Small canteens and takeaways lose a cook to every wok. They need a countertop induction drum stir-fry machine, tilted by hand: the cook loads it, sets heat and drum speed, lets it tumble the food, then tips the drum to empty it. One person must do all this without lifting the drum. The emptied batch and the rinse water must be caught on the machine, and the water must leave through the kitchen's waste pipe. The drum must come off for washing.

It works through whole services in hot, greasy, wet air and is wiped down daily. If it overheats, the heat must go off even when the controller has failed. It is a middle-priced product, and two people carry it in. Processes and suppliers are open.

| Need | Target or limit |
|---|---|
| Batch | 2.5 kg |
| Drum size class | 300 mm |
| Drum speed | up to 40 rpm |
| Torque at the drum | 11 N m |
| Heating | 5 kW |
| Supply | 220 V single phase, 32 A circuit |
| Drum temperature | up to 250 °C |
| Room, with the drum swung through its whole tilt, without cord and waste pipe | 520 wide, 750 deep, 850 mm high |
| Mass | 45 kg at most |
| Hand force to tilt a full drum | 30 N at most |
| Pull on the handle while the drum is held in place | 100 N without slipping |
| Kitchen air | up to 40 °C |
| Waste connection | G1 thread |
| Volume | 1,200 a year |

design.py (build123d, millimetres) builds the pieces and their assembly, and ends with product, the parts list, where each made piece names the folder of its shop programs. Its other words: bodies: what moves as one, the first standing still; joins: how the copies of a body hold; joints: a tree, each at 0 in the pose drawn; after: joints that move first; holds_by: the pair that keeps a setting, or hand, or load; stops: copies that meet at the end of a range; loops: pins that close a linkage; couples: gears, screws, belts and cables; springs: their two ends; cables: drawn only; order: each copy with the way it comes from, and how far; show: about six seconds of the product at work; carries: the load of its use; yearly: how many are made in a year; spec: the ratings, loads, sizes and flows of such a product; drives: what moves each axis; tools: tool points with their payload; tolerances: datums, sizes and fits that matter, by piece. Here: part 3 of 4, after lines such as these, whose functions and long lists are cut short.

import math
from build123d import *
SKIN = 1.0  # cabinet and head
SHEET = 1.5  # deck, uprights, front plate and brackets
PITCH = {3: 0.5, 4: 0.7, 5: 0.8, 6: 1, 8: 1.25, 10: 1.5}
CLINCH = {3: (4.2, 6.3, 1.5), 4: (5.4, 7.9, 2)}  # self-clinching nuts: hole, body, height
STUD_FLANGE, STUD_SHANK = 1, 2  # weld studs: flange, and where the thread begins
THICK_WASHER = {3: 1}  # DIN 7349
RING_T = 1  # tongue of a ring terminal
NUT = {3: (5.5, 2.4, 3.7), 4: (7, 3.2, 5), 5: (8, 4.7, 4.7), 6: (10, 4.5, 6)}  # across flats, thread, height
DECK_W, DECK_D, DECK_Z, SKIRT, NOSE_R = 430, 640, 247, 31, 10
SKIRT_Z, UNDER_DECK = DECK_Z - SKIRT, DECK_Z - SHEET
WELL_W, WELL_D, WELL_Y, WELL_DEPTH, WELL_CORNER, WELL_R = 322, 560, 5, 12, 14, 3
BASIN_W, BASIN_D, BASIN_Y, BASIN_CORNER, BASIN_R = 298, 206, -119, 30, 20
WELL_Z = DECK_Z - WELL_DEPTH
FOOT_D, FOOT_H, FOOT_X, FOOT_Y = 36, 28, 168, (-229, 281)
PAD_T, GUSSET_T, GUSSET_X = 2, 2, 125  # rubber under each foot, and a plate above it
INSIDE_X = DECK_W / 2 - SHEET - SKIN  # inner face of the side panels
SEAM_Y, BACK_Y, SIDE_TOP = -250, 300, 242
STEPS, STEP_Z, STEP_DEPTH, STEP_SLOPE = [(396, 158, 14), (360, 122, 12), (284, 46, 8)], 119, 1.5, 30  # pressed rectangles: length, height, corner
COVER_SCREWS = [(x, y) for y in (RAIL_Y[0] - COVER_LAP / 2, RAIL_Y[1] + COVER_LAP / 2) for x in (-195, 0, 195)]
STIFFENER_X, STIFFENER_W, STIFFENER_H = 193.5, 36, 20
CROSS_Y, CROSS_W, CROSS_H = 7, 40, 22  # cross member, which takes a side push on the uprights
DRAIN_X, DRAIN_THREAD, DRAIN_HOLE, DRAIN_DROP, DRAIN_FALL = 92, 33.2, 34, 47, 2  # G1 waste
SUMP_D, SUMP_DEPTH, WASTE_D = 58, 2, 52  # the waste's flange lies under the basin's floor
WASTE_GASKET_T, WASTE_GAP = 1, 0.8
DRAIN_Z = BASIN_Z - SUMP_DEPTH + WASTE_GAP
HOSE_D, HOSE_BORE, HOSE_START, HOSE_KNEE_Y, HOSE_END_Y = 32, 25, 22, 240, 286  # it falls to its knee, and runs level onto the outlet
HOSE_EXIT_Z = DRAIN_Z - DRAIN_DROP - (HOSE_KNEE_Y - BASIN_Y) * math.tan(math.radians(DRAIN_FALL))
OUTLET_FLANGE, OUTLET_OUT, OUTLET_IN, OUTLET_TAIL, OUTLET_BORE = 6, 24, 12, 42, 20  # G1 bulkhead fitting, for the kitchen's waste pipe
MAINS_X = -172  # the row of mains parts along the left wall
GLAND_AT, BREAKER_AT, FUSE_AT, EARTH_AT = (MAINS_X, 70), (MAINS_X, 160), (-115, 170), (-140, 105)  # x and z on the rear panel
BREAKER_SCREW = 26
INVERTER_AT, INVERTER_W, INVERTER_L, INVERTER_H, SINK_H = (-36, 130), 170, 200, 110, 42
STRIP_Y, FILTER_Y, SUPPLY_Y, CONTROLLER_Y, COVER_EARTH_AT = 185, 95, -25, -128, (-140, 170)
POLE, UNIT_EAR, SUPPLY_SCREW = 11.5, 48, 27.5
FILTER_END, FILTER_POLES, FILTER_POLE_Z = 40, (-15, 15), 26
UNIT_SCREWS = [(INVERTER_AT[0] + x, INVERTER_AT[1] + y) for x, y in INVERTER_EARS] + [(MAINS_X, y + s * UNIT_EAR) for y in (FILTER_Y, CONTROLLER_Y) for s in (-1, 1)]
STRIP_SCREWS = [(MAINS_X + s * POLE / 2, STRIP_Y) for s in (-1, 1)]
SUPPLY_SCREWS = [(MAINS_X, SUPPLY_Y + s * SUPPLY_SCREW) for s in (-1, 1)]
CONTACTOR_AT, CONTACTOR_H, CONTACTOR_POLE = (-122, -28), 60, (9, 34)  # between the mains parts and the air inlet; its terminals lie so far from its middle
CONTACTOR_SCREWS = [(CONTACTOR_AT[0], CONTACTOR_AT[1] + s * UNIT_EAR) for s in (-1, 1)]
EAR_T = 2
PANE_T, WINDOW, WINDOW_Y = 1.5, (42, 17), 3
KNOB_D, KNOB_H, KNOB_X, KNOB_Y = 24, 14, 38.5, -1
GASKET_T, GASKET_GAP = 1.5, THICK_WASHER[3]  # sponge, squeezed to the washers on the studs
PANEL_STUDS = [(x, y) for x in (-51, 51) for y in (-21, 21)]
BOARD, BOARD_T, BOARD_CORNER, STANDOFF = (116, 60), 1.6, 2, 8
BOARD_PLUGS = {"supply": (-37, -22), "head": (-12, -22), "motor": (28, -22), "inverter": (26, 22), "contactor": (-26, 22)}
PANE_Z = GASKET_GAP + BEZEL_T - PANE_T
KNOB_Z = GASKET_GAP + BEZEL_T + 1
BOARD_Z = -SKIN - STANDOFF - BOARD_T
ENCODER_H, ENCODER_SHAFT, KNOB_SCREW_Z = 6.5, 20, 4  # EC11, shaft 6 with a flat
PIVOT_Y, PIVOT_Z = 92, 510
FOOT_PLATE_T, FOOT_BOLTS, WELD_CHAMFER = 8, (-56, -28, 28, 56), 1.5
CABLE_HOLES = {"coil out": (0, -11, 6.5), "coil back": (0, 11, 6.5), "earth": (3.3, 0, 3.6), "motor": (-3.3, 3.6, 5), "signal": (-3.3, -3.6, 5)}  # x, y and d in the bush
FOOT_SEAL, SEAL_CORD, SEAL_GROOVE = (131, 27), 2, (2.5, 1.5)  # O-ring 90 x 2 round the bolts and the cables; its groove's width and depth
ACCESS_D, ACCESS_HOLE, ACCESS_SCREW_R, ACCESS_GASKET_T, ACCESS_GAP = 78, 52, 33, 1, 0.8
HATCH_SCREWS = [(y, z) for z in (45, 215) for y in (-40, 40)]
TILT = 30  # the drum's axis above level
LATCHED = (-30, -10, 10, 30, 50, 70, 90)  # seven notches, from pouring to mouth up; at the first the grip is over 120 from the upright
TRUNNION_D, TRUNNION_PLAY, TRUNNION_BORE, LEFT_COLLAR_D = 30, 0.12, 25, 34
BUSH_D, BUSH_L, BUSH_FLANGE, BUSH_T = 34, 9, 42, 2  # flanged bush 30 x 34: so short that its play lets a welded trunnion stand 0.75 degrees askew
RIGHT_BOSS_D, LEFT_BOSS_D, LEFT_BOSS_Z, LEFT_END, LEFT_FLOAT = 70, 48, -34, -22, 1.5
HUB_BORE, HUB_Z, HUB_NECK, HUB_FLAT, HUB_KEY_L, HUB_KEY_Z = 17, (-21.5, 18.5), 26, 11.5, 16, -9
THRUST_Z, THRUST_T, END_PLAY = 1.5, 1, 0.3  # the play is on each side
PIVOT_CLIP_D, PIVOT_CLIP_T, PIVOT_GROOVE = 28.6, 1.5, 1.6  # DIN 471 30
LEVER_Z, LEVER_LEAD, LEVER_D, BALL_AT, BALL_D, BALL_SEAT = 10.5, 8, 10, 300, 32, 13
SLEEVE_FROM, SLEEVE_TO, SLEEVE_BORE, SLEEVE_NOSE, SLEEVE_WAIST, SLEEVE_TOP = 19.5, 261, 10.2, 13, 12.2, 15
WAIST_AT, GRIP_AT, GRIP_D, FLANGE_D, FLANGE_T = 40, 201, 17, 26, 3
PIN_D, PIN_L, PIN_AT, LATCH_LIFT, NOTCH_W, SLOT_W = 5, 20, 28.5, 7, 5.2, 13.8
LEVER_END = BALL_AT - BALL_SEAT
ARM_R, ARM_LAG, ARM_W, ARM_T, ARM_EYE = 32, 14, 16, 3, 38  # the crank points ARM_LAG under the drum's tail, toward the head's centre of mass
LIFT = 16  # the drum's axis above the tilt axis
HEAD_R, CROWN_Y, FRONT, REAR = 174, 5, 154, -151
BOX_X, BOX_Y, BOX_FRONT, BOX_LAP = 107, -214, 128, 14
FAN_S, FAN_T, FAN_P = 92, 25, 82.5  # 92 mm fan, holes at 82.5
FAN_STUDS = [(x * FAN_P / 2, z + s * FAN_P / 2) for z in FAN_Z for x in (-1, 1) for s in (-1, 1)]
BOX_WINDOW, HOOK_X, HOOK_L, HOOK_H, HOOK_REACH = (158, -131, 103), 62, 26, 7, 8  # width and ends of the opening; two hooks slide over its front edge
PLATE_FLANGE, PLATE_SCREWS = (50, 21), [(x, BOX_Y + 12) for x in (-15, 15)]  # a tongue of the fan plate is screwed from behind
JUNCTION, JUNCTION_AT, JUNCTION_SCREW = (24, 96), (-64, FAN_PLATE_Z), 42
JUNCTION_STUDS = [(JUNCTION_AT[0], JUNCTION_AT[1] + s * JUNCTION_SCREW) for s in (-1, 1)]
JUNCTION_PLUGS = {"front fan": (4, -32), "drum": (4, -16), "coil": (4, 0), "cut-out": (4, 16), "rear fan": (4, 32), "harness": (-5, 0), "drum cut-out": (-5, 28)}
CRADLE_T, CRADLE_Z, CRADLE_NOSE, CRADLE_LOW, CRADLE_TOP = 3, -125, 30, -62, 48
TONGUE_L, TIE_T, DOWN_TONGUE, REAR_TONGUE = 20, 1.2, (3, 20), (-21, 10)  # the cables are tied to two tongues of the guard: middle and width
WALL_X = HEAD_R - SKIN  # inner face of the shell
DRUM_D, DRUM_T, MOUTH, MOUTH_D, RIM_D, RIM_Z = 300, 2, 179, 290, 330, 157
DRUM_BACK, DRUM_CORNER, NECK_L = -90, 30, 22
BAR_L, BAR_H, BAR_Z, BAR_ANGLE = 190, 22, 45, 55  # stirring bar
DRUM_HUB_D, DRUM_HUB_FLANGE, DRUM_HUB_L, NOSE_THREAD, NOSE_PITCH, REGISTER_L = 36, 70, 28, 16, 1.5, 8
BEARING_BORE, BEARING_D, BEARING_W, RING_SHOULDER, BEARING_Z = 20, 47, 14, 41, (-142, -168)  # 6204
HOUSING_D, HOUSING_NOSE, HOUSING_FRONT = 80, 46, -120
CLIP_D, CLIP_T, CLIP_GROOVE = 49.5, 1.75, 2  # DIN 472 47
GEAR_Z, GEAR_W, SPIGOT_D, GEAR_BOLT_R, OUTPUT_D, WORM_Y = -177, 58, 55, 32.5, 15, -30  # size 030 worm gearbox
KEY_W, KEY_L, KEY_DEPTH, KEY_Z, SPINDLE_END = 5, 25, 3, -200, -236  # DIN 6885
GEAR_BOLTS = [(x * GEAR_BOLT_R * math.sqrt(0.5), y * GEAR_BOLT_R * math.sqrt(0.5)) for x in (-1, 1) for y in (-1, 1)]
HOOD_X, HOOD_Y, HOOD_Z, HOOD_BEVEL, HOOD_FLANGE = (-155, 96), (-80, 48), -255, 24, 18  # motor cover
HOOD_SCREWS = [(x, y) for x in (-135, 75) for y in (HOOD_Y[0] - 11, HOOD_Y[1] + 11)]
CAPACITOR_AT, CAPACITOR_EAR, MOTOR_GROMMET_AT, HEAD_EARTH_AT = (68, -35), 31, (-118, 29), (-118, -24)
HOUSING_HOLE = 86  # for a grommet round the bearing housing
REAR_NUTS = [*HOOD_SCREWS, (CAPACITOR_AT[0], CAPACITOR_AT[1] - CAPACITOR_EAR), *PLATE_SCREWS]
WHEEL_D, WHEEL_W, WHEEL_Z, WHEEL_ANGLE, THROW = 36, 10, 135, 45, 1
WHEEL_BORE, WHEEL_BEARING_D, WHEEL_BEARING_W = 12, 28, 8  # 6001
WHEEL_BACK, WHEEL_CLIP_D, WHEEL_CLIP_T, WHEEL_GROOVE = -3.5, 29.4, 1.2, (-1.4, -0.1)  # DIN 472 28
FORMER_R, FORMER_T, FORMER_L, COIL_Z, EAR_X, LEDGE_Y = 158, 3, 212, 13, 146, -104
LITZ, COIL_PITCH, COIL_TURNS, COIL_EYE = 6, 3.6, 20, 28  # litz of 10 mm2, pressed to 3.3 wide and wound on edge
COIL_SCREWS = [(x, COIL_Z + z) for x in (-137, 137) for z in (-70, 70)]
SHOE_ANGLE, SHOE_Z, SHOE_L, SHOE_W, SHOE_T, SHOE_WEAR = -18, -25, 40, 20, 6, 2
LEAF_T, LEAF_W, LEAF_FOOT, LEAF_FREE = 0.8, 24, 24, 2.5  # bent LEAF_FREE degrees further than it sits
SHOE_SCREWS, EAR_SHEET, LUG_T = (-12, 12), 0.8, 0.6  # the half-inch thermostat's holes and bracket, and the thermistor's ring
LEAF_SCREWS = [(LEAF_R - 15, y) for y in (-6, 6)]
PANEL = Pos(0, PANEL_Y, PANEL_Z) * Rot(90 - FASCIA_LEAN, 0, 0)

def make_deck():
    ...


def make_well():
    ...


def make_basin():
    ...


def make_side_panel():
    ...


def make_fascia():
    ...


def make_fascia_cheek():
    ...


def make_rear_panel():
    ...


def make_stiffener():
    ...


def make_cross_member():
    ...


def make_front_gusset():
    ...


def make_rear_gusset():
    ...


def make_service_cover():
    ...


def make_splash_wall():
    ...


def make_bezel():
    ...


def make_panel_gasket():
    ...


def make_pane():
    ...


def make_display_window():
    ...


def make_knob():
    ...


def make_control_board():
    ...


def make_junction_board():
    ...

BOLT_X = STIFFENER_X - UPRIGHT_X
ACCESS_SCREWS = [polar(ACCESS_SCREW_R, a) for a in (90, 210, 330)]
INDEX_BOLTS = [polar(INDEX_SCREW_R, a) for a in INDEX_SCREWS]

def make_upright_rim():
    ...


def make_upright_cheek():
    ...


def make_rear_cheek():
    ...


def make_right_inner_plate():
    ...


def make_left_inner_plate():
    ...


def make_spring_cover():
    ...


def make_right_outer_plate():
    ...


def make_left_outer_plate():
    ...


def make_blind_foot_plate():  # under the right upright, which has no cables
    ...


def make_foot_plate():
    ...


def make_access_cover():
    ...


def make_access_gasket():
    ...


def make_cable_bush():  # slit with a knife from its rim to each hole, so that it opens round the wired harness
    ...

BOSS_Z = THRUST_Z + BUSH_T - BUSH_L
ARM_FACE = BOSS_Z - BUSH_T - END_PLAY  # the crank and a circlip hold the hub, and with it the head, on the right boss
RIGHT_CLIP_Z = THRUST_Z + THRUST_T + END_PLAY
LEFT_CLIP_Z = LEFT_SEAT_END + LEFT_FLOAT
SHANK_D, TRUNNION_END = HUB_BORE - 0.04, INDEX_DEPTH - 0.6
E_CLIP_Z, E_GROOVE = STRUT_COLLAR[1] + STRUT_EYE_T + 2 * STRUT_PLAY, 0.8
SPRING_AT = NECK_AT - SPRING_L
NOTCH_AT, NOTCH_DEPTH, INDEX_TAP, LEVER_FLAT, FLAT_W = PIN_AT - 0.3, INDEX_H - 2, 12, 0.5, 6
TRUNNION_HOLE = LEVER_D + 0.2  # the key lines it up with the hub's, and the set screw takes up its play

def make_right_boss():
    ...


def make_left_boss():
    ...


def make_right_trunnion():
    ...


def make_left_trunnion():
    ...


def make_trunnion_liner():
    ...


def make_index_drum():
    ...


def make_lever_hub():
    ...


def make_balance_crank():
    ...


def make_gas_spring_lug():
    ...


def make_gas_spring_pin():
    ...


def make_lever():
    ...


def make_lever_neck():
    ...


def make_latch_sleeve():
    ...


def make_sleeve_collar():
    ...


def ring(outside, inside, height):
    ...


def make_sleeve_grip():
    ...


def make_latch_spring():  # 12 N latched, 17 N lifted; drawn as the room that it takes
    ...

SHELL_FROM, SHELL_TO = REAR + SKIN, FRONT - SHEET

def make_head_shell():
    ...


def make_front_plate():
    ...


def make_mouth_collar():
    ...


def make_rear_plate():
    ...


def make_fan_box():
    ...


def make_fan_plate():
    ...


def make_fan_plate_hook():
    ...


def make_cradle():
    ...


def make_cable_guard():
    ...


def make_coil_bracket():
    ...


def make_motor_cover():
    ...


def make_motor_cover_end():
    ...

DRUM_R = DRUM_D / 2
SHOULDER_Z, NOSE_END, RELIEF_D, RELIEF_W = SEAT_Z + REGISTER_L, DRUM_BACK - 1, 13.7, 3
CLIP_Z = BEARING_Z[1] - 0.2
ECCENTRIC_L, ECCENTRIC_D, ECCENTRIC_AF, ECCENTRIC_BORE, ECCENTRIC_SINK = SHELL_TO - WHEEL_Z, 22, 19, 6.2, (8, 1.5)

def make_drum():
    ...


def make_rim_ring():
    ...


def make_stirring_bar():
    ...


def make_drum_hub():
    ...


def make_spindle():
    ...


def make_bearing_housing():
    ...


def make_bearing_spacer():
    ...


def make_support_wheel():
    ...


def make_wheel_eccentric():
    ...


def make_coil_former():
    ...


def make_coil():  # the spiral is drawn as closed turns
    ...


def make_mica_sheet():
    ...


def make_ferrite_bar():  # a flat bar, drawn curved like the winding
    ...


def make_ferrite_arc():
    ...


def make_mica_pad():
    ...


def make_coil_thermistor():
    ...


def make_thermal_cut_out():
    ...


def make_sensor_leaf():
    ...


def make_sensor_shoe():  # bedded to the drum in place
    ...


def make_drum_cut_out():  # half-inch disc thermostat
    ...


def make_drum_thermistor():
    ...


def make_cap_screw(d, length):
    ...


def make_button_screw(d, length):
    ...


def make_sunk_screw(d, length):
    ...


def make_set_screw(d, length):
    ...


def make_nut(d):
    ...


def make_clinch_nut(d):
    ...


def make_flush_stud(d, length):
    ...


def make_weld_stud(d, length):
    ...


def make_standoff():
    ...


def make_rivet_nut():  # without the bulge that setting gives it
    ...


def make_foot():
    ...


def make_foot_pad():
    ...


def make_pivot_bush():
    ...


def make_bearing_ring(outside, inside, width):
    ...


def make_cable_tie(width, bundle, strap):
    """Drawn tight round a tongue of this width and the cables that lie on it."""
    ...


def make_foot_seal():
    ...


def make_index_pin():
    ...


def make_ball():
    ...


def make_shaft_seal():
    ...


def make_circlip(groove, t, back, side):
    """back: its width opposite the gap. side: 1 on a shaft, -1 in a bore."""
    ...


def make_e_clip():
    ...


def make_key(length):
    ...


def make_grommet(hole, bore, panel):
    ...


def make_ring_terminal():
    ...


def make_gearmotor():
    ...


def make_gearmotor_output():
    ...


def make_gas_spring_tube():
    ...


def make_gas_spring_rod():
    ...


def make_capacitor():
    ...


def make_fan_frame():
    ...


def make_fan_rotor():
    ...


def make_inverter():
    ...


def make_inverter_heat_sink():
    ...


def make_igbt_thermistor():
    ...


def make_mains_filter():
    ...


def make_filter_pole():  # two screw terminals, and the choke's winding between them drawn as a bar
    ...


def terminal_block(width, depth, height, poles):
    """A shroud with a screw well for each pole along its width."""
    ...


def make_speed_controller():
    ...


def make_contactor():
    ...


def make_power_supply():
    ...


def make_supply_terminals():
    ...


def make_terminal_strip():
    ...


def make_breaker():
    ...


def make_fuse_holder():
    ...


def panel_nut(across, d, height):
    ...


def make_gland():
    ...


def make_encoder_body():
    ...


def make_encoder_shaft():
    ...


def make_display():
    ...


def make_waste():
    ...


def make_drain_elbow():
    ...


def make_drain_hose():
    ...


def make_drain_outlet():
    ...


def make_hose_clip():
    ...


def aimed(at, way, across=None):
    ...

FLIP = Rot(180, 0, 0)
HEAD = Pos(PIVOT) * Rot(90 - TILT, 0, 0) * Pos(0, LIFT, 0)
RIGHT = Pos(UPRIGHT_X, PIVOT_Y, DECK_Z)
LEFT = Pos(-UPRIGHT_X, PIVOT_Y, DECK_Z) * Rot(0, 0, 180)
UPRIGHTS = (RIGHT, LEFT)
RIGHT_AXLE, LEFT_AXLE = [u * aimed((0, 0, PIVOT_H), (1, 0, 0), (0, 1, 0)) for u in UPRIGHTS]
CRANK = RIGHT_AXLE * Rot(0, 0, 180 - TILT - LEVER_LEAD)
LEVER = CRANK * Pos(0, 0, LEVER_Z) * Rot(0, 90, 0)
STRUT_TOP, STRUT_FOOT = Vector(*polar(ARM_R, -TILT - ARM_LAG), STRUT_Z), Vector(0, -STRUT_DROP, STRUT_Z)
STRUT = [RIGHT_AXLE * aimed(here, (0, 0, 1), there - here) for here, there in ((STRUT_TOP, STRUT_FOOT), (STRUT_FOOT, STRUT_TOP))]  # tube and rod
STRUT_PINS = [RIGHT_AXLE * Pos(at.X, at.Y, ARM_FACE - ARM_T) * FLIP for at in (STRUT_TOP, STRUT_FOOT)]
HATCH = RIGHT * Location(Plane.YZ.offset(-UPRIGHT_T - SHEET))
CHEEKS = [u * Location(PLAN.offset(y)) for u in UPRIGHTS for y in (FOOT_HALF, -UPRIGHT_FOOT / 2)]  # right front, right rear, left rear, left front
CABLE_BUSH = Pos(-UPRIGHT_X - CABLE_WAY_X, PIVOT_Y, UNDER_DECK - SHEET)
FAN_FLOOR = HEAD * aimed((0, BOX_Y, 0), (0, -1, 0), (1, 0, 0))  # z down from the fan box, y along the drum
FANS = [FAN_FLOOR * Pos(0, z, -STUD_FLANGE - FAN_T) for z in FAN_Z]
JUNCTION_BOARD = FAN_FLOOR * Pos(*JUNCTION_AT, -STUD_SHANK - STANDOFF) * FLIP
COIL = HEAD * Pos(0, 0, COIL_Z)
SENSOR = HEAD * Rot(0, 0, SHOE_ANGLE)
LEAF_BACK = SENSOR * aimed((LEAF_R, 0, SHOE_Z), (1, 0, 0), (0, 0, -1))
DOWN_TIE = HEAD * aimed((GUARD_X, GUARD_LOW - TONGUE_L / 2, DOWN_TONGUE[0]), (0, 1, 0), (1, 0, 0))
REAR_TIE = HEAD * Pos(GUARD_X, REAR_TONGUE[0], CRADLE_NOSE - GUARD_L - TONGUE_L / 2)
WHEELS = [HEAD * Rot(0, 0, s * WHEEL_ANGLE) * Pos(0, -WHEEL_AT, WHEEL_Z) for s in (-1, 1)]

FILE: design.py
ENCODERS = [PANEL * Location((x, KNOB_Y, BOARD_Z + BOARD_T + ENCODER_H), (0, 0, 180)) for x in (-KNOB_X, KNOB_X)]
KNOBS = [PANEL * Pos(x, KNOB_Y, KNOB_Z) for x in (-KNOB_X, KNOB_X)]
FLOOR = Pos(0, 0, FOOT_H)
FEET = [Pos(s * FOOT_X, y) for y in FOOT_Y for s in (-1, 1)]
GUSSETS = [FLOOR * Location((0, 0, SKIN + GUSSET_T / 2), (0, turn, 0)) for turn in (180, 0)]
INVERTER = FLOOR * Pos(*INVERTER_AT)
DRAIN = Pos(DRAIN_X, BASIN_Y, DRAIN_Z)
HOSE = DRAIN * Location((0, 0, -DRAIN_DROP), (-90 - DRAIN_FALL, 0, 0)) * Pos(0, 0, HOSE_START)
CAPACITOR = HEAD * aimed((*CAPACITOR_AT, REAR), (0, 0, -1), (0, -1, 0))


def on_back(at):
    """A place on the rear panel, z outward."""
    return aimed((at[0], BACK_Y, at[1]), (0, 1, 0), (-1, 0, 0))


OUTLET = on_back((DRAIN_X, HOSE_EXIT_Z))
EARTH_STUDS = [on_back(EARTH_AT) * Pos(0, 0, -SKIN) * FLIP, HEAD * Pos(*HEAD_EARTH_AT, CRADLE_Z + CRADLE_T), FLOOR * Pos(*COVER_EARTH_AT)]
EARTH_STACK = [STUD_FLANGE + k * (NUT[5][2] + RING_T) for k in range(3)]  # a nut, a ring, a nut; the cord's ring has two nuts to itself
EARTH_NUTS = [stud * Pos(0, 0, z) for stud in EARTH_STUDS for z in EARTH_STACK[:2]] + [EARTH_STUDS[0] * Pos(0, 0, EARTH_STACK[2] + RING_T)]
EARTH_RINGS = [EARTH_STUDS[stud] * Location((0, 0, z - RING_T), (0, 0, angle))
               for stud, z, angle in ((0, EARTH_STACK[1], 90), (0, EARTH_STACK[2], -90), (1, EARTH_STACK[1], 180), (0, EARTH_STACK[2] + RING_T, 180), (2, EARTH_STACK[1], 90))]
CLINCH_NUTS = [
    *[Pos(x, y, FOOT_H + SKIN) for x, y in COVER_SCREWS],  # 1 to 6: cabinet
    *[Pos(x, y, FOOT_H - SKIN) * FLIP for x, y in UNIT_SCREWS],  # 7 to 14: service cover
    *[LEFT_AXLE * Pos(x, y, -SHEET) * FLIP for x, y in ACCESS_SCREWS],  # 15 to 17: left upright
    *[HEAD * aimed((x, LEDGE_Y - SHEET, z), (0, -1, 0)) for x, z in COIL_SCREWS],  # 18 to 21: coil brackets
    *[HEAD * Pos(x, y, REAR + SKIN) for x, y in REAR_NUTS],  # 22 to 28: rear plate
    *[SENSOR * Pos(x, y, CRADLE_Z) * FLIP for x, y in LEAF_SCREWS],  # 29 and 30: cradle
    *[HATCH * Pos(y, z, 2 * SHEET) for y, z in HATCH_SCREWS],  # 31 to 34: right upright
    *[Pos(x, y, FOOT_H - SKIN) * FLIP for x, y in CONTACTOR_SCREWS],  # 35 and 36: service cover
]
M4_SCREWS = [
    *[Pos(x, y, FOOT_H - SKIN) * FLIP for x, y in COVER_SCREWS],
    *[FLOOR * Pos(x, y, EAR_T) for x, y in UNIT_SCREWS],
    *[LEFT_AXLE * Pos(x, y, ACCESS_GAP + SHEET) for x, y in ACCESS_SCREWS],
    *[HEAD * aimed((x, LEDGE_Y + FORMER_T, z), (0, 1, 0)) for x, z in COIL_SCREWS],
    *[HEAD * Pos(x, y, REAR - SKIN) * FLIP for x, y in HOOD_SCREWS],
    CAPACITOR * Pos(CAPACITOR_EAR, 0, 2.5),
    *[HEAD * Pos(x, y, REAR - SKIN) * FLIP for x, y in PLATE_SCREWS],
    *[SENSOR * Pos(x, y, CRADLE_Z + CRADLE_T + LEAF_T) for x, y in LEAF_SCREWS],
    *[HATCH * Pos(y, z) * FLIP for y, z in HATCH_SCREWS],
    *[FLOOR * Pos(x, y, EAR_T) for x, y in CONTACTOR_SCREWS],
]
M3_SCREWS = [
    *[PANEL * Pos(x, y, BOARD_Z) * FLIP for x, y in PANEL_STUDS],  # 1 to 4: control board
    *[JUNCTION_BOARD * Pos(0, s * JUNCTION_SCREW, BOARD_T) for s in (-1, 1)],  # 5 and 6: junction board
    *[on_back(BREAKER_AT) * Pos(0, s * BREAKER_SCREW) for s in (-1, 1)],  # 7 and 8: breaker
]
FERRITE_BARS = [COIL * Rot(0, 0, a) * Pos(0, 0, s * z) for s in (-1, 1) for a, z in ((-13, 66), (0, 70), (13, 66))]
FERRITE_ARCS = [COIL * Rot(0, 0, s * 25) * Pos(0, 0, z) for s in (-1, 1) for z in (-22, 22)]
CUT_OUT_SEAT, THERMISTOR_SEAT = FERRITE_ARCS[:2]


def each(make, places, *sizes):
    piece = make(*sizes)
    return [place * piece for place in places]


if __name__ == "__main__":
    assembly = Compound(children=[
        Pos(0, 0, DECK_Z) * make_deck(),  # Deck-1
        Pos(0, WELL_Y, UNDER_DECK) * make_well(),  # Well-1
        Pos(0, BASIN_Y, WELL_Z - SKIN) * make_basin(),  # Basin-1
        *each(make_side_panel, [aimed((s * (INSIDE_X + SKIN), (SEAM_Y + BACK_Y) / 2, STEP_Z), (s, 0, 0), (0, s, 0)) for s in (1, -1)]),  # Side panel
        Pos() * make_fascia(),  # Fascia-1
        *each(make_fascia_cheek, [Location(Plane.YZ.offset(x)) for x in (INSIDE_X, -INSIDE_X - SKIN)]),  # Fascia cheek
        Pos() * make_rear_panel(),  # Rear panel-1
        *each(make_stiffener, [Pos(s * STIFFENER_X, PIVOT_Y, UNDER_DECK) for s in (1, -1)]),  # Stiffener
        Pos(0, CROSS_Y, UNDER_DECK - STIFFENER_H) * make_cross_member(),  # Cross member-1
        *each(make_front_gusset, GUSSETS),  # Front gusset
        *each(make_rear_gusset, GUSSETS),  # Rear gusset
        Pos(0, 0, FOOT_H - SKIN) * make_service_cover(),  # Service cover-1
        FLOOR * make_splash_wall(),  # Splash wall-1
        *each(make_rivet_nut, [foot * FLOOR * FLIP for foot in FEET]),  # Rivet nut
        *each(make_foot, FEET),  # Foot
        *each(make_foot_pad, FEET),  # Foot pad
        DRAIN * make_waste(),  # Waste-1
        DRAIN * Pos(0, 0, -WASTE_GAP) * ring(WASTE_D, DRAIN_THREAD, WASTE_GASKET_T),  # Waste gasket-1
        *each(panel_nut, [DRAIN * Pos(0, 0, -WASTE_GAP - SKIN - 7), OUTLET * Location((0, 0, -SKIN - 7), (0, 0, 30))], 44, DRAIN_THREAD, 7),  # Waste nut
        DRAIN * make_drain_elbow(),  # Drain elbow-1
        HOSE * make_drain_hose(),  # Drain hose-1
        *each(make_hose_clip, [HOSE * Pos(0, 0, 9), OUTLET * Pos(0, 0, 10 - OUTLET_TAIL)]),  # Hose clip
        OUTLET * make_drain_outlet(),  # Drain outlet-1
        on_back(GLAND_AT) * make_gland(),  # Cable gland-1
        on_back(GLAND_AT) * Pos(0, 0, -SKIN - 6) * panel_nut(32, 25, 6),  # Gland nut-1
        on_back(BREAKER_AT) * Pos(0, 0, -SKIN) * make_breaker(),  # Main switch-1
        on_back(FUSE_AT) * make_fuse_holder(),  # Fuse holder-1
        on_back(FUSE_AT) * Pos(0, 0, -SKIN - 3) * panel_nut(15, 12, 3),  # Fuse holder nut-1
        INVERTER * make_inverter(),  # Inverter-1
        INVERTER * Location((12 - INVERTER_W / 2, -30, INVERTER_H), (0, 0, 90)) * terminal_block(68, 20, 14, 4),  # Inverter terminal block-1
        INVERTER * Pos(0, 0, EAR_T) * make_inverter_heat_sink(),  # Inverter heat sink-1
        INVERTER * Pos(40, INVERTER_L / 2, EAR_T + SINK_H - 4) * make_igbt_thermistor(),  # IGBT thermistor-1
        FLOOR * Pos(MAINS_X, STRIP_Y) * make_terminal_strip(),  # Terminal strip-1
        FLOOR * Pos(MAINS_X, FILTER_Y) * make_mains_filter(),  # Mains filter-1
        *each(make_filter_pole, [FLOOR * Pos(MAINS_X + x, FILTER_Y, FILTER_POLE_Z) for x in FILTER_POLES]),  # Filter pole
        FLOOR * Location((MAINS_X, SUPPLY_Y, 0), (0, 0, 90)) * make_power_supply(),  # Power supply-1
        FLOOR * Pos(MAINS_X, SUPPLY_Y + 32, 4) * make_supply_terminals(),  # Supply terminal block-1
        FLOOR * Pos(MAINS_X, CONTROLLER_Y) * make_speed_controller(),  # Speed controller-1
        FLOOR * Pos(*CONTACTOR_AT) * make_contactor(),  # Contactor-1
        *each(make_weld_stud, EARTH_STUDS, 5, 20),  # Earth stud
        *each(make_ring_terminal, EARTH_RINGS),  # Earth ring terminal
        *each(make_nut, EARTH_NUTS, 5),  # Earth nut
        PANEL * Pos(0, 0, GASKET_GAP) * make_bezel(),  # Bezel-1
        PANEL * make_panel_gasket(),  # Panel gasket-1
        PANEL * Pos(0, 0, PANE_Z) * make_pane(),  # Pane-1
        PANEL * Pos(0, WINDOW_Y, PANE_Z) * make_display_window(),  # Display window-1
        PANEL * Pos(0, 0, BOARD_Z) * make_control_board(),  # Control board-1
        PANEL * Pos(0, WINDOW_Y, BOARD_Z + BOARD_T) * make_display(),  # Display-1
        *each(make_encoder_body, ENCODERS),  # Encoder body
        *each(make_encoder_shaft, ENCODERS),  # Encoder shaft
        *each(make_knob, KNOBS),  # Knob
        *each(make_set_screw, [k * aimed((0, -1.5 - 8, KNOB_SCREW_Z), (0, -1, 0)) for k in KNOBS], 3, 8),  # Knob set screw
        *each(make_flush_stud, [PANEL * Pos(x, y, PANE_Z) * FLIP for x, y in PANEL_STUDS], 3, 8),  # Panel stud
        *each(make_weld_stud, [FAN_FLOOR * Pos(x, z) * FLIP for x, z in JUNCTION_STUDS], 3, 6),  # Junction stud
        *each(ring, [PANEL * Pos(x, y) for x, y in PANEL_STUDS] + [FAN_FLOOR * Pos(x, z, -STUD_SHANK) for x, z in JUNCTION_STUDS], 9, 3.2, THICK_WASHER[3]),  # Washer M3
        *each(make_standoff, [PANEL * Pos(x, y, -SKIN) * FLIP for x, y in PANEL_STUDS] + [FAN_FLOOR * Pos(x, z, -STUD_SHANK) * FLIP for x, z in JUNCTION_STUDS]),  # Standoff
        *each(make_upright_rim, UPRIGHTS),  # Upright rim
        *each(make_upright_cheek, CHEEKS[::3]),  # Upright cheek
        *each(make_rear_cheek, CHEEKS[1:3]),  # Rear cheek
        RIGHT * make_blind_foot_plate(),  # Blind foot plate-1
        LEFT * make_foot_plate(),  # Foot plate-1
        *each(make_foot_seal, [u * Pos(BOLT_X, 0, SEAL_GROOVE[1] - SEAL_CORD / 2) for u in UPRIGHTS]),  # Foot seal
        RIGHT * make_right_inner_plate(),  # Right inner plate-1
        RIGHT * make_right_outer_plate(),  # Right outer plate-1
        LEFT * make_left_inner_plate(),  # Left inner plate-1
        LEFT * make_left_outer_plate(),  # Left outer plate-1
        LEFT_AXLE * make_access_gasket(),  # Access gasket-1
        LEFT_AXLE * Pos(0, 0, ACCESS_GAP) * make_access_cover(),  # Access cover-1
        HATCH * make_spring_cover(),  # Spring cover-1
        *each(ring, [Pos(s * STIFFENER_X, PIVOT_Y + y, UNDER_DECK - SHEET - 1.6) for s in (1, -1) for y in FOOT_BOLTS], 16, 8.4, 1.6),  # Upright washer
        *each(make_cap_screw, [Pos(s * STIFFENER_X, PIVOT_Y + y, UNDER_DECK - SHEET - 1.6) * FLIP for s in (1, -1) for y in FOOT_BOLTS], 8, 16),  # Upright bolt, nylon patch
        CABLE_BUSH * make_cable_bush(),  # Cable bush-1
        RIGHT_AXLE * make_right_boss(),  # Right boss-1
        LEFT_AXLE * make_left_boss(),  # Left boss-1
        RIGHT_AXLE * Pos(0, 0, BOSS_Z) * FLIP * make_pivot_bush(),  # Right bush-1
        LEFT_AXLE * Pos(0, 0, LEFT_BOSS_Z) * FLIP * make_pivot_bush(),  # Left bush-1
        RIGHT_AXLE * Pos(0, 0, THRUST_Z) * ring(BUSH_FLANGE, TRUNNION_D + 0.1, THRUST_T),  # Thrust washer-1
        *each(make_circlip, [CRANK * Location((0, 0, RIGHT_CLIP_Z), (0, 0, -90)), LEFT_AXLE * Pos(0, 0, LEFT_CLIP_Z)], PIVOT_CLIP_D, PIVOT_CLIP_T, 3.5, 1),  # Pivot circlip
        RIGHT_AXLE * make_index_drum(),  # Index drum-1
        *each(make_sunk_screw, [RIGHT_AXLE * Pos(x, y, BOSS_Z) * FLIP for x, y in INDEX_BOLTS], 5, 16),  # Index drum screw, nylon patch
        CRANK * make_right_trunnion(),  # Right trunnion-1
        LEFT_AXLE * make_left_trunnion(),  # Left trunnion-1
        LEFT_AXLE * make_trunnion_liner(),  # Trunnion liner-1
        CRANK * make_lever_hub(),  # Lever hub-1
        CRANK * aimed((HUB_BORE / 2 - KEY_DEPTH, 0, HUB_KEY_Z), (1, 0, 0), (0, 0, 1)) * make_key(HUB_KEY_L),  # Hub key-1
        CRANK * Pos(0, 0, ARM_FACE - ARM_T) * make_balance_crank(),  # Balance crank-1
        RIGHT * Location(Plane.YZ.offset(ARM_FACE - ARM_T)) * make_gas_spring_lug(),  # Gas spring lug-1
        *each(make_gas_spring_pin, STRUT_PINS),  # Gas spring pin
        STRUT[0] * make_gas_spring_tube(),  # Gas spring tube-1
        STRUT[1] * make_gas_spring_rod(),  # Gas spring rod-1
        *each(make_e_clip, [pin * Pos(0, 0, E_CLIP_Z) for pin in STRUT_PINS]),  # Gas spring clip
        LEVER * make_lever(),  # Lever-1
        CRANK * Pos(0, 0, LEVER_Z + LEVER_D / 2 - LEVER_FLAT + 12) * make_set_screw(5, 12),  # Lever set screw, nylon patch-1
        LEVER * make_lever_neck(),  # Lever neck-1
        LEVER * Pos(0, 0, LEVER_END) * make_ball(),  # Ball knob-1
        LEVER * make_latch_sleeve(),  # Latch sleeve-1
        LEVER * Pos(0, 0, SLEEVE_TO - FLANGE_T) * make_sleeve_collar(),  # Sleeve collar-1
        LEVER * Pos(0, 0, GRIP_AT) * make_sleeve_grip(),  # Sleeve grip-1
        LEVER * Pos(0, 0, SPRING_AT) * make_latch_spring(),  # Latch spring-1
        LEVER * aimed((-PIN_L / 2, 0, PIN_AT), (1, 0, 0)) * make_index_pin(),  # Index pin-1
        HEAD * make_head_shell(),  # Head shell-1
        HEAD * make_front_plate(),  # Front plate-1
        HEAD * Pos(0, 0, SHELL_TO) * make_mouth_collar(),  # Mouth collar-1
        HEAD * Pos(0, 0, REAR) * make_rear_plate(),  # Rear plate-1
        HEAD * Pos(0, 0, REAR + SKIN) * make_grommet(HOUSING_HOLE, HOUSING_D - 0.4, SKIN),  # Housing grommet-1
        HEAD * make_fan_box(),  # Fan box-1
        HEAD * make_cradle(),  # Cradle-1
        HEAD * make_cable_guard(),  # Cable guard-1
        DOWN_TIE * make_cable_tie(DOWN_TONGUE[1], 7, 4.8),  # Coil lead tie-1
        REAR_TIE * make_cable_tie(REAR_TONGUE[1], 5.5, 3.6),  # Motor cable tie-1
        *each(make_coil_bracket, [HEAD * Pos(math.copysign(WALL_X, x), LEDGE_Y, z) * Rot(0, 180 * (x < 0), 0) for x, z in COIL_SCREWS]),  # Coil bracket
        FAN_FLOOR * make_fan_plate(),  # Fan plate-1
        *each(make_fan_frame, FANS),  # Fan frame
        *each(make_fan_rotor, FANS),  # Fan rotor
        *each(make_weld_stud, [FAN_FLOOR * Pos(x, z) * FLIP for x, z in FAN_STUDS], 4, 35),  # Fan stud
        *each(make_fan_plate_hook, [HEAD * aimed((s * HOOK_X, BOX_Y, BOX_WINDOW[2]), (-1, 0, 0), (0, 0, 1)) for s in (-1, 1)]),  # Fan plate hook
        *each(make_nut, [FAN_FLOOR * Pos(x, z, -STUD_FLANGE - FAN_T) * FLIP for x, z in FAN_STUDS], 4),  # Lock nut M4
        JUNCTION_BOARD * make_junction_board(),  # Junction board-1
        COIL * make_coil_former(),  # Coil former-1
        COIL * make_coil(),  # Induction coil-1
        COIL * make_mica_sheet(),  # Mica sheet-1
        *each(make_ferrite_bar, FERRITE_BARS),  # Ferrite bar
        *each(make_ferrite_arc, FERRITE_ARCS),  # Ferrite arc
        SENSOR * make_sensor_leaf(),  # Sensor leaf-1
        SENSOR * Pos(0, 0, SHOE_Z) * make_sensor_shoe(),  # Sensor shoe-1
        LEAF_BACK * make_drum_cut_out(),  # Drum cut-out-1
        LEAF_BACK * Pos(SHOE_SCREWS[0], 0, EAR_SHEET) * make_drum_thermistor(),  # Drum thermistor-1
        *each(make_sunk_screw, [LEAF_BACK * Pos(x, 0, SHOE_WEAR - SHOE_T - LEAF_T) * FLIP for x in SHOE_SCREWS], 3, 12),  # Shoe screw
        *each(make_nut, [LEAF_BACK * Location((x, 0, EAR_SHEET + lug), (0, 0, 30)) for x, lug in zip(SHOE_SCREWS, (LUG_T, 0))], 3),  # Shoe nut
        *each(make_mica_pad, [CUT_OUT_SEAT, THERMISTOR_SEAT]),  # Mica pad
        THERMISTOR_SEAT * make_coil_thermistor(),  # Coil thermistor-1
        CUT_OUT_SEAT * make_thermal_cut_out(),  # Thermal cut-out-1
        HEAD * make_bearing_housing(),  # Bearing housing-1
        *each(make_bearing_ring, [HEAD * Pos(0, 0, z) for z in BEARING_Z], BEARING_D, 29.1, BEARING_W),  # Spindle bearing outer
        HEAD * Pos(0, 0, BEARING_Z[1] + BEARING_W) * make_bearing_spacer(),  # Bearing spacer-1
        *each(make_bearing_ring, [HEAD * Pos(0, 0, z) for z in BEARING_Z], 28.6, BEARING_BORE, BEARING_W),  # Spindle bearing inner
        HEAD * Pos(0, 0, CLIP_Z - CLIP_T) * make_circlip(CLIP_D, CLIP_T, 4.4, -1),  # Circlip-1
        HEAD * Pos(0, 0, HOUSING_FRONT) * FLIP * make_shaft_seal(),  # Shaft seal-1
        HEAD * make_spindle(),  # Spindle-1
        HEAD * aimed((OUTPUT_D / 2 - KEY_DEPTH, 0, KEY_Z), (1, 0, 0), (0, 0, 1)) * make_key(KEY_L),  # Key-1
        HEAD * make_gearmotor(),  # Gearmotor-1
        HEAD * Pos(0, 0, GEAR_Z - GEAR_W - 2.5) * make_gearmotor_output(),  # Gearmotor output-1
        *each(make_cap_screw, [HEAD * Pos(x, y, CRADLE_Z + CRADLE_T) for x, y in GEAR_BOLTS], 6, 65),  # Drive bolt
        CAPACITOR * make_capacitor(),  # Motor capacitor-1
        HEAD * Pos(*MOTOR_GROMMET_AT, REAR + SKIN) * make_grommet(12, 5, SKIN),  # Motor grommet-1
        HEAD * make_motor_cover(),  # Motor cover-1
        *each(make_motor_cover_end, [HEAD * Location(Plane.YZ.offset(x)) for x in (HOOD_X[0], HOOD_X[1] - SKIN)]),  # Motor cover end
        *each(make_weld_stud, [w * Pos(THROW, 0, ECCENTRIC_L) * FLIP for w in WHEELS], 6, 30),  # Wheel stud
        *each(make_wheel_eccentric, WHEELS),  # Wheel eccentric
        *each(make_bearing_ring, WHEELS, WHEEL_BEARING_D, 17.6, WHEEL_BEARING_W),  # Wheel bearing outer
        *each(make_bearing_ring, WHEELS, 17.1, WHEEL_BORE, WHEEL_BEARING_W),  # Wheel bearing inner
        *each(make_support_wheel, WHEELS),  # Support wheel
        *each(make_circlip, [w * Pos(0, 0, WHEEL_GROOVE[1] - WHEEL_CLIP_T) for w in WHEELS], WHEEL_CLIP_D, WHEEL_CLIP_T, 2.9, -1),  # Wheel circlip
        *each(ring, [w * Pos(THROW, 0, -1.6) for w in WHEELS], 14, 6.4, 1.6),  # Wheel washer
        *each(make_nut, [w * Pos(THROW, 0, -1.6) * FLIP for w in WHEELS], 6),  # Wheel nut
        HEAD * make_drum(),  # Drum-1
        HEAD * make_rim_ring(),  # Rim ring-1
        HEAD * make_drum_hub(),  # Drum hub-1
        HEAD * Rot(0, 0, BAR_ANGLE - 90) * aimed((0, DRUM_R - DRUM_T - 0.01, BAR_Z), (1, 0, 0), (0, 0, 1)) * make_stirring_bar(),  # Stirring bar-1
        *each(make_clinch_nut, CLINCH_NUTS, 4),  # Clinch nut M4

        *each(make_clinch_nut, [Pos(x, y, FOOT_H - SKIN) * FLIP for x, y in STRIP_SCREWS], 3),  # Clinch nut M3
        *each(make_button_screw, M4_SCREWS, 4, 8),  # Screw M4x8, nylon patch
        *each(make_button_screw, M3_SCREWS, 3, 5),  # Screw M3x5
        *each(make_button_screw, [Pos(x, y, FOOT_H - SKIN) * FLIP for x, y in SUPPLY_SCREWS], 3, 4),  # Screw M3x4
        *each(make_button_screw, [FLOOR * Pos(x, y, 8.2) for x, y in STRIP_SCREWS], 3, 12),  # Screw M3x12
    ])


# ================================================================ product
def spot(frame, *at):
    return (frame * Pos(*at)).position


def point(frame, *at):
    return [round(v, 3) for v in spot(frame, *at)]


def way(frame, *toward):
    return [round(v, 6) for v in spot(frame, *toward) - frame.position]


def copies(name, last, first=1):
    return [f"{name}-{k}" for k in range(first, last + 1)]


def firsts(*names):
    return [f"{name}-1" for name in names]


def made(name, material, finish, **more):
    return {name: {"folder": name.lower().replace(" ", "_"), "material": material, "finish": finish, **more}}


def bought(name, sold_as, material=None, finish=None, grams=None, *threads, **more):
    known = {"material": material, "finish": finish, "grams": grams, "threads": list(threads)}
    return {name: {"bought": sold_as, **{word: value for word, value in known.items() if value}, **more}}


def thread(male, d, start, end, pitch=None):
    ends = [list(e) if isinstance(e, tuple) else [0, 0, e] for e in (start, end)]
    return {"male": male, "d": d, "pitch": pitch or PITCH[d], "from": ends[0], "to": ends[1]}


def put(names, toward=None, travel=None):
    step = {"put": [names] if isinstance(names, str) else names}
    return {**step, "from": list(toward), "travel": travel} if toward else step


def lead(names, frame, *moves):
    """A piece that is led in along several moves, given from its place outward."""
    return {**put(names), "path": [way(frame, *move) for move in moves]}


def group(name, *steps):
    return {"group": name, "steps": list(steps)}


def run(body, frame, *corners):
    return [(body, spot(frame, *corner)) for corner in corners]


def cable(d, finish, *runs):
    """A cable from terminal to terminal, straight between its corners and bent at each to 3.3 diameters."""
    corners = [corner for part in runs for corner in part]
    ways = [(b - a).normalized() for (_, a), (_, b) in zip(corners, corners[1:])]
    through = [(*corners[0], ways[0])]
    for (body, corner), before, after in zip(corners[1:], ways, ways[1:]):
        setback = 3.3 * d * math.tan(math.radians(before.get_angle(after)) / 2)
        through += [(body, corner - before * setback, before), (body, corner + after * setback, after)]
    through.append((*corners[-1], ways[-1]))
    return {"d": d, "finish": finish, "through": [[body, [round(v, 2) for v in at], [round(v, 4) for v in heading]] for body, at, heading in through]}


def fixed(*corners):
    return run("frame", WORLD, *corners)


def in_head(*corners):
    return run("head", HEAD, *corners)


def through_pivot(lane):
    """Up through the deck's bush, in a slack bow up the left upright, and into the head through the trunnion's liner."""
    (dx, dy, _), (up, ahead) = CABLE_HOLES[lane], LANES[lane]
    at, bore, x = spot(CABLE_BUSH, dx, dy), spot(HEAD, 0, up - LIFT, ahead), RISER_X - up
    riser = fixed((at.X, at.Y, RISER_Z - 7 * list(LANES).index(lane)), (at.X, at.Y, DECK_Z + 35), (x, at.Y + SLACK, DECK_Z + 125), (x, bore.Y, DECK_Z + 210), (x, bore.Y, bore.Z))
    return riser + in_head((GAP_X, up - LIFT, ahead))


def below_riser(lane, x, y):
    return fixed((x, y, RISER_Z - 7 * list(LANES).index(lane)))


def panel_plug(name):
    return run("frame", PANEL, (*BOARD_PLUGS[name], BOARD_Z - PLUG_H), (*BOARD_PLUGS[name], BOARD_Z - 28))


def junction_plug(name, rise, pin=0):
    x, y = JUNCTION_PLUGS[name]
    return run("head", JUNCTION_BOARD, (x, y + pin, BOARD_T + PLUG_H), (x, y + pin, rise))


def ring_lead(body, k):
    return run(body, EARTH_RINGS[k], (12, 0, 2.8), (40, 0, 2.8))


def under_coil(angle, z, *radii):
    return run("head", COIL * Rot(0, 0, angle), *[(0, -r, z) for r in radii])


WORLD, X, Y, Z, BELOW = Location(), (1, 0, 0), (0, 1, 0), (0, 0, 1), (0, 0, -1)
LEFTWARD, FORWARD = (-1, 0, 0), (0, -1, 0)
MOUTHWARD, REARWARD, CROWNWARD, BOXWARD = way(HEAD, 0, 0, 1), way(HEAD, 0, 0, -1), way(HEAD, 0, 1, 0), way(HEAD, 0, -1, 0)
BALLWARD, HUBWARD, OUTWARD, INWARD = way(LEVER, 0, 0, 1), way(LEVER, 0, 0, -1), way(PANEL, 0, 0, 1), way(PANEL, 0, 0, -1)
PLUG_H, RISER_X, RISER_Z, GAP_X, SLACK = 5, -205, 212, -159, 30  # the harness
PAST_FORMER_X = EAR_X + 10  # the leads of the drum's sensor climb between the coil former and the shell
LANES = {"coil out": (2.8, 3.3), "coil back": (2.8, -3.3), "earth": (-5.4, 0), "motor": (-3.1, -4.4), "signal": (-3.1, 4.4)}  # where each cable lies in the trunnion
TERMINALS_X, TERMINALS_Z = INVERTER_AT[0] - INVERTER_W / 2 + 12, FOOT_H + INVERTER_H + 14
POLES_Y = [INVERTER_AT[1] - 55.5 + 17 * k for k in range(4)]  # neutral, live and the coil's two leads
SOCKETS_Y, SOCKETS_Z = INVERTER_AT[1] - INVERTER_L / 2 + 10, FOOT_H + INVERTER_H + 8
STRIP_TOP, FILTER_TOP, SUPPLY_TOP, CONTROLLER_TOP = FOOT_H + 17.5, FOOT_H + FILTER_POLE_Z + 10, FOOT_H + 15, FOOT_H + 48
CONTACTOR_TOP = FOOT_H + CONTACTOR_H
OVERRUN = (0.9, 0.7)  # the slot's ends lie past the last notches, so that the pin always drops
TILT_RANGE = [LATCHED[0] - TILT - OVERRUN[0], LATCHED[-1] - TILT + OVERRUN[1]]
STRUT_FITTED = (STRUT_TOP - STRUT_FOOT).length
STAINLESS, BRUSHED, ALLOY, PTFE = "stainless steel 304", "brushed stainless steel", "aluminium 6061-T6", "#3a3a3c paint"
FAN = "axial fan with ribbed corners, 92 x 92 x 25, 12 V 3.6 W, two leads"
ENCODER = "rotary encoder 11 mm, 20 detents, 20 pulses, shaft 20, push switch"
GEARMOTOR = "worm gear motor 220 V 80 W, 30:1, 45 rpm, 11 N m, with tachometer and thermal protector, hollow shaft 15"
INVERTER_UNIT = "induction heating inverter 220 V 5000 W, half bridge, 17 to 40 kHz, isolated control inputs, enclosed, with heat sink and fan"
FILTER = "mains EMI filter 250 V 30 A, plastic case with screw terminals"
SUPPLY_UNIT = "switching power supply 12 V 25 W, 2.1 A, metal case 78 x 51 x 28, five-pole terminal block"
FOOT = "levelling foot M10 x 25, base 36, stainless, with rubber pad"
WASTE = "sink waste G1 with strainer, stainless"
GLAND = "cable gland M25 x 1.5 with locknut, tightened on a cord of 13, nylon, IP68"
FUSE_HOLDER = "panel fuse holder 5 x 20 with fuse T2A 250 V"
GAS_SPRING = "gas spring with eyes 6/15, stroke 80, length 225, 330 N, stainless"
PIVOT_BUSH = "flanged plain bush 30 x 34 x 9, flange 42, PPS with solid lubricant, 200 C"
M4_SCREW = "Screw M4x8, nylon patch"
G1 = 2.309

SHEET_PIECES = ["Deck", "Well", "Basin", "Side panel", "Fascia", "Fascia cheek", "Rear panel", "Stiffener", "Service cover", "Upright rim", "Upright cheek", "Right inner plate",
                "Left inner plate", "Right outer plate", "Left outer plate", "Access cover", "Head shell", "Front plate", "Rear plate", "Fan box", "Fan plate", "Cradle", "Coil bracket",
                "Motor cover", "Motor cover end", "Cross member", "Front gusset", "Rear gusset", "Cable guard", "Splash wall", "Rear cheek", "Spring cover", "Balance crank", "Gas spring lug",
                "Mouth collar", "Fan plate hook"]
TURNED_PIECES = ["Right boss", "Left boss", "Left trunnion", "Lever hub", "Lever neck", "Latch sleeve", "Sleeve collar", "Wheel eccentric", "Gas spring pin"]
PIECES = [
    *[made(name, STAINLESS, BRUSHED) for name in SHEET_PIECES],
    *[made(name, STAINLESS, "stainless steel") for name in TURNED_PIECES],
    *[made(name, STAINLESS, BRUSHED, threads=[thread(False, 8, (BOLT_X, y, 0), (BOLT_X, y, FOOT_PLATE_T)) for y in FOOT_BOLTS]) for name in ("Foot plate", "Blind foot plate")],
    made("Right trunnion", STAINLESS, "stainless steel", threads=[thread(False, 5, TRUNNION_END, LEVER_Z + TRUNNION_HOLE / 2)]),
    made("Index drum", STAINLESS, "stainless steel", threads=[thread(False, 5, (x, y, 0), (x, y, INDEX_TAP)) for x, y in INDEX_BOLTS]),
    made("Lever", "stainless steel 420", "stainless steel", threads=[thread(True, 8, LEVER_END - 1, LEVER_END + 11)]),
    made("Sleeve grip", "silicone", "black rubber"),
    made("Latch spring", STAINLESS, "stainless steel"),
    made("Trunnion liner", "PTFE", "white plastic"),
    made("Cable bush", "silicone", "black rubber"),
    made("Access gasket", "silicone", "black rubber"),
    made("Sensor leaf", "stainless spring steel 301", "stainless steel", flexible=True),
    made("Support wheel", "stainless steel 430", "stainless steel"),
    made("Drum", "stainless steel 430", PTFE),
    made("Rim ring", "stainless steel 430", PTFE),
    made("Stirring bar", "stainless steel 430", PTFE),
    made("Drum hub", "stainless steel 430", "stainless steel", threads=[thread(False, NOSE_THREAD, SHOULDER_Z, DRUM_BACK, NOSE_PITCH)]),
    made("Spindle", "stainless steel 420", "stainless steel", threads=[thread(True, NOSE_THREAD, SHOULDER_Z + RELIEF_W, NOSE_END, NOSE_PITCH)]),
    made("Bearing housing", ALLOY, "aluminium"),
    made("Bearing spacer", ALLOY, "aluminium"),
    made("Coil former", "PPS-GF40", "black plastic"),
    made("Bezel", ALLOY, "aluminium"),
    made("Knob", ALLOY, "aluminium", threads=[thread(False, 3, (0, -3, KNOB_SCREW_Z), (0, -KNOB_D / 2, KNOB_SCREW_Z))]),
    made("Pane", "acrylic", "black plastic"),
    made("Display window", "acrylic", "#8c1016 plastic"),
    made("Panel gasket", "foam", "black rubber"),  # closed-cell silicone sponge
    made("Control board", "FR4", "green plastic"),
    made("Junction board", "FR4", "green plastic"),
    bought("Gearmotor", GEARMOTOR, "aluminium", "grey paint", 3700, *[thread(False, 6, (x, y, GEAR_Z), (x, y, GEAR_Z - 12)) for x, y in GEAR_BOLTS]),
    bought("Gearmotor output", GEARMOTOR, "steel", "steel", 150),
    bought("Motor capacitor", "motor run capacitor CBB61 6 uF 450 V with ear and leads", "PBT", "black plastic", 60),
    bought("Inverter", INVERTER_UNIT, "aluminium", "aluminium", 1900),
    bought("Inverter heat sink", INVERTER_UNIT, "aluminium", "aluminium", 1000),
    bought("Inverter terminal block", INVERTER_UNIT, "PA6", "black plastic", 40),
    bought("Induction coil", f"litz wire coil 10 mm2, {COIL_TURNS} turns, 5000 W, varnished, class H, with silicone-sleeved leads", "copper", "copper", 1100),  # wound to the former's shape by the inverter's maker
    bought("Mica sheet", "flexible mica sheet 1 mm, 500 C", "mica", "#c9c2ae plastic", 100),
    bought("Mica pad", "flexible mica sheet 1 mm in two plies, 36 x 24, 500 C, 10 kV", "mica", "#c9c2ae plastic", 2),
    bought("Ferrite bar", "ferrite bar 60 x 15 x 5, PC40", "ferrite", "dark grey", 22),
    bought("Ferrite arc", "ferrite arc 60 x 15 x 5, PC40", "ferrite", "dark grey", 22),
    bought("Drum thermistor", "NTC thermistor 100k in a ring lug M3, 350 C, with glass-sleeved leads", "copper", "nickel", 1.5),
    bought("Drum cut-out", "ceramic bimetal disc thermostat, 230 C, opens when hot, 10 A, with bracket and glass-sleeved leads", "ceramic", "white ceramic", 8),
    bought("Sensor shoe", "carbon brush block 6 x 20 x 40, electrographite, with two countersunk holes", "graphite", "dark grey", 7.5),
    bought("Shoe nut", "all-metal lock nut DIN 980 V M3, stainless A2", STAINLESS, "stainless steel", 0.5, thread(False, 3, 0, NUT[3][2])),
    bought("Coil thermistor", "NTC thermistor 100k, 250 C, with leads", "ceramic", "white", 1),
    bought("IGBT thermistor", "NTC thermistor 100k, 150 C, with leads", "ceramic", "black", 1),
    bought("Thermal cut-out", "bimetal thermal cut-out 150 C, 250 V 5 A, normally closed, with leads", "steel", "steel", 2),
    bought("Fan frame", FAN, "PBT", "black plastic", 49.9),
    bought("Fan rotor", FAN, "PBT", "black plastic", 34.4),
    bought("Mains filter", FILTER, "PBT", "black plastic", 220),
    bought("Filter pole", FILTER, "brass", "brass", 30),
    bought("Speed controller", "speed controller for an induction motor with tachometer, 220 V 120 W, enclosed, 0 to 5 V input", "ABS", "black plastic", 130),
    bought("Power supply", SUPPLY_UNIT, "aluminium", "aluminium", 160, *[thread(False, 3, (s * SUPPLY_SCREW, 0, 0), (s * SUPPLY_SCREW, 0, 3.5)) for s in (-1, 1)]),
    bought("Supply terminal block", SUPPLY_UNIT, "PA6", "black plastic", 10),
    bought("Contactor", "contactor, two make contacts 250 V 40 A, coil 12 V DC 3 W, screw mount", "PBT", "black plastic", 240),
    bought("Terminal strip", "mains terminal block, L N PE, 6 mm2, 41 A, screw mount", "PA6", "white plastic", 12),
    bought("Main switch", "circuit breaker switch, two poles, 250 V 32 A, panel mount", "PBT", "black plastic", 140, *[thread(False, 3, (0, s * BREAKER_SCREW, 0), (0, s * BREAKER_SCREW, -6)) for s in (-1, 1)]),
    bought("Fuse holder", FUSE_HOLDER, "PBT", "black plastic", 6, thread(True, 12, 0, -10, 1)),
    bought("Fuse holder nut", FUSE_HOLDER, "PBT", "black plastic", 1, thread(False, 12, 0, 3, 1)),
    bought("Cable gland", GLAND, "PA6", "black plastic", 19, thread(True, 25, 0, -9, 1.5)),
    bought("Gland nut", GLAND, "PA6", "black plastic", 3, thread(False, 25, 0, 6, 1.5)),
    bought("Display", "LED display LTC-4627JR, four digits of seven segments, red", "plastic", "#c0281e plastic", 4),
    bought("Encoder body", ENCODER, "zinc", "zinc", 4.5),
    bought("Encoder shaft", ENCODER, "aluminium", "aluminium", 1.4),
    bought("Waste", WASTE, STAINLESS, "stainless steel", 70, thread(True, DRAIN_THREAD, -1, -26, G1)),
    bought("Waste gasket", "flat gasket 52 x 33 x 1, EPDM", "rubber EPDM", "black rubber", 1.5),
    bought("Waste nut", "back nut G1, stainless", STAINLESS, "stainless steel", 40, thread(False, DRAIN_THREAD, 0, 7, G1)),
    bought("Drain elbow", "elbow G1 to hose 25, PP, with seal", "PP", "grey plastic", 30, thread(False, DRAIN_THREAD, -14, -26, G1)),
    bought("Drain hose", "drain hose 25 x 32, EPDM", "rubber EPDM", "grey rubber", 140),
    bought("Hose clip", "worm drive hose clip 25 to 40, stainless", STAINLESS, "stainless steel", 16),
    bought("Drain outlet", "bulkhead fitting G1 with hose tail 25, stainless", STAINLESS, "stainless steel", 200, thread(True, DRAIN_THREAD, 0, -OUTLET_IN, G1)),
    bought("Housing grommet", "rubber grommet for an 86 mm hole, 86 x 80, 1 mm panel", "silicone", "black rubber", 8, flexible=True),
    bought("Motor grommet", "rubber grommet for a 12 mm hole, 12 x 5, 1 mm panel", "silicone", "black rubber", 1, flexible=True),
    bought("Coil lead tie", "cable tie 4.8 x 200, PEEK, 240 C", "PEEK", "#c9b48a plastic", 0.8, flexible=True),
    bought("Motor cable tie", "cable tie 3.6 x 140, PEEK, 240 C", "PEEK", "#c9b48a plastic", 0.5, flexible=True),
    bought("Foot", FOOT, STAINLESS, "stainless steel", 80, thread(True, 10, FOOT_H - 2, FOOT_H + 23)),
    bought("Foot pad", FOOT, "rubber NBR", "black rubber", 2),
    bought("Foot seal", "O-ring 90 x 2, EPDM, laid in an oval", "rubber EPDM", "black rubber", 1),
    bought("Rivet nut", "blind rivet nut M10, flat head, sheet 1-3.5, stainless", STAINLESS, "stainless steel", 11, thread(False, 10, -10, -20)),
    *[bought(f"{hand} bush", PIVOT_BUSH, "PPS", "black plastic", 4) for hand in ("Right", "Left")],
    bought("Gas spring tube", GAS_SPRING, STAINLESS, "stainless steel", 62),
    bought("Gas spring rod", GAS_SPRING, STAINLESS, "chrome", 31),
    bought("Pivot circlip", "shaft circlip DIN 471 30 x 1.5, groove 28.6 x 1.6, stainless", "stainless spring steel", "stainless steel", 3.2, flexible=True),
    bought("Wheel circlip", "bore circlip DIN 472 28 x 1.2, groove 29.4 x 1.3, stainless", "stainless spring steel", "stainless steel", 1.8, flexible=True),
    bought("Hub key", "parallel key DIN6885 A 5 x 5 x 16, stainless", STAINLESS, "stainless steel", 2.9),
    bought("Thrust washer", "thrust washer 30 x 42 x 1 (sizes of DIN 988), bronze", "phosphor bronze", "bronze", 6),
    bought("Ball knob", "ball knob with brass insert DIN 319 E32, M8", "bakelite", "#d01818 plastic", 28.6, thread(False, 8, 0, 12)),
    bought("Shaft seal", "rotary shaft seal 20 x 35 x 7, FKM", "rubber FKM", "brown rubber", 10),
    bought("Circlip", "bore circlip DIN 472 47 x 1.75, groove 49.5 x 1.85", "spring steel", "blackened steel", 6.5, flexible=True),
    bought("Key", "parallel key DIN6885 A 5 x 5 x 25, steel C45", "steel C45", "steel", 4.7),
    bought("Standoff", "hexagon standoff M3 x 8, female-female, 5.5 across flats, brass", "brass", "brass", 1.4, thread(False, 3, 0, STANDOFF)),
    *[bought(name, f"weld stud M{d} x {length}, ISO 13918 PT, stainless A2", STAINLESS, "stainless steel", None, thread(True, d, STUD_SHANK, length))
      for name, d, length in (("Junction stud", 3, 6), ("Fan stud", 4, 35), ("Earth stud", 5, 20), ("Wheel stud", 6, 30))],
    bought("Washer M3", "thick washer DIN 7349 M3, 9 x 1, stainless A2", STAINLESS, "stainless steel", 0.4),
    bought("Earth ring terminal", "crimp ring terminal M5, yellow, 4-6 mm2", "copper", "yellow plastic", 1.6),
    bought("Wheel washer", "washer 6.4 x 14 x 1.6, stainless A2", STAINLESS, "stainless steel", 1.5),
    *[bought(f"Clinch nut M{d}", f"CLINCH M{d}", "stainless steel 420", "stainless steel") for d in CLINCH],  # hardened, as they go into stainless sheet
    bought("Wheel nut", "all-metal lock nut DIN 980 V M6, stainless A2", STAINLESS, "stainless steel", 2.4, thread(False, 6, 0, NUT[6][2])),
    bought("Index pin", "hardened dowel pin ISO 8734 C1, 5 m6 x 20", "stainless steel 420", "stainless steel", 3),
    # The drum's heat comes down the spindle, so the inner rings run hotter than the outer ones and need the wide clearance.
    *[bought(f"Spindle bearing {side}", "high-temperature ball bearing 6204 ZZ C5, 20 x 47 x 14, rings stabilised to 200 C, food-grade PFPE grease to 250 C", "bearing steel 100Cr6", "steel", grams)
      for side, grams in (("outer", 75), ("inner", 32))],
    *[bought(f"Wheel bearing {side}", "high-temperature ball bearing 6001 ZZ C5, 12 x 28 x 8, rings stabilised and PFPE grease to 280 C", "stainless steel 440C", "steel", grams)
      for side, grams in (("outer", 15), ("inner", 7))],
    *[bought(name, standard, STAINLESS, "stainless steel") for name, standard in {
        "Panel stud": "STUD M3x8",
        "Upright bolt, nylon patch": "ISO4762 M8x16", "Upright washer": "ISO7089 M8", "Drive bolt": "ISO4762 M6x65", "Index drum screw, nylon patch": "ISO10642 M5x16",
        M4_SCREW: "ISO7380 M4x8", "Screw M3x5": "ISO7380 M3x5", "Screw M3x4": "ISO7380 M3x4", "Screw M3x12": "ISO7380 M3x12", "Lever set screw, nylon patch": "ISO4026 M5x12",
        "Knob set screw": "ISO4026 M3x8", "Lock nut M4": "ISO10511 M4", "Earth nut": "ISO4032 M5", "Shoe screw": "ISO10642 M3x12", "Gas spring clip": "DIN6799 5"}.items()],
]
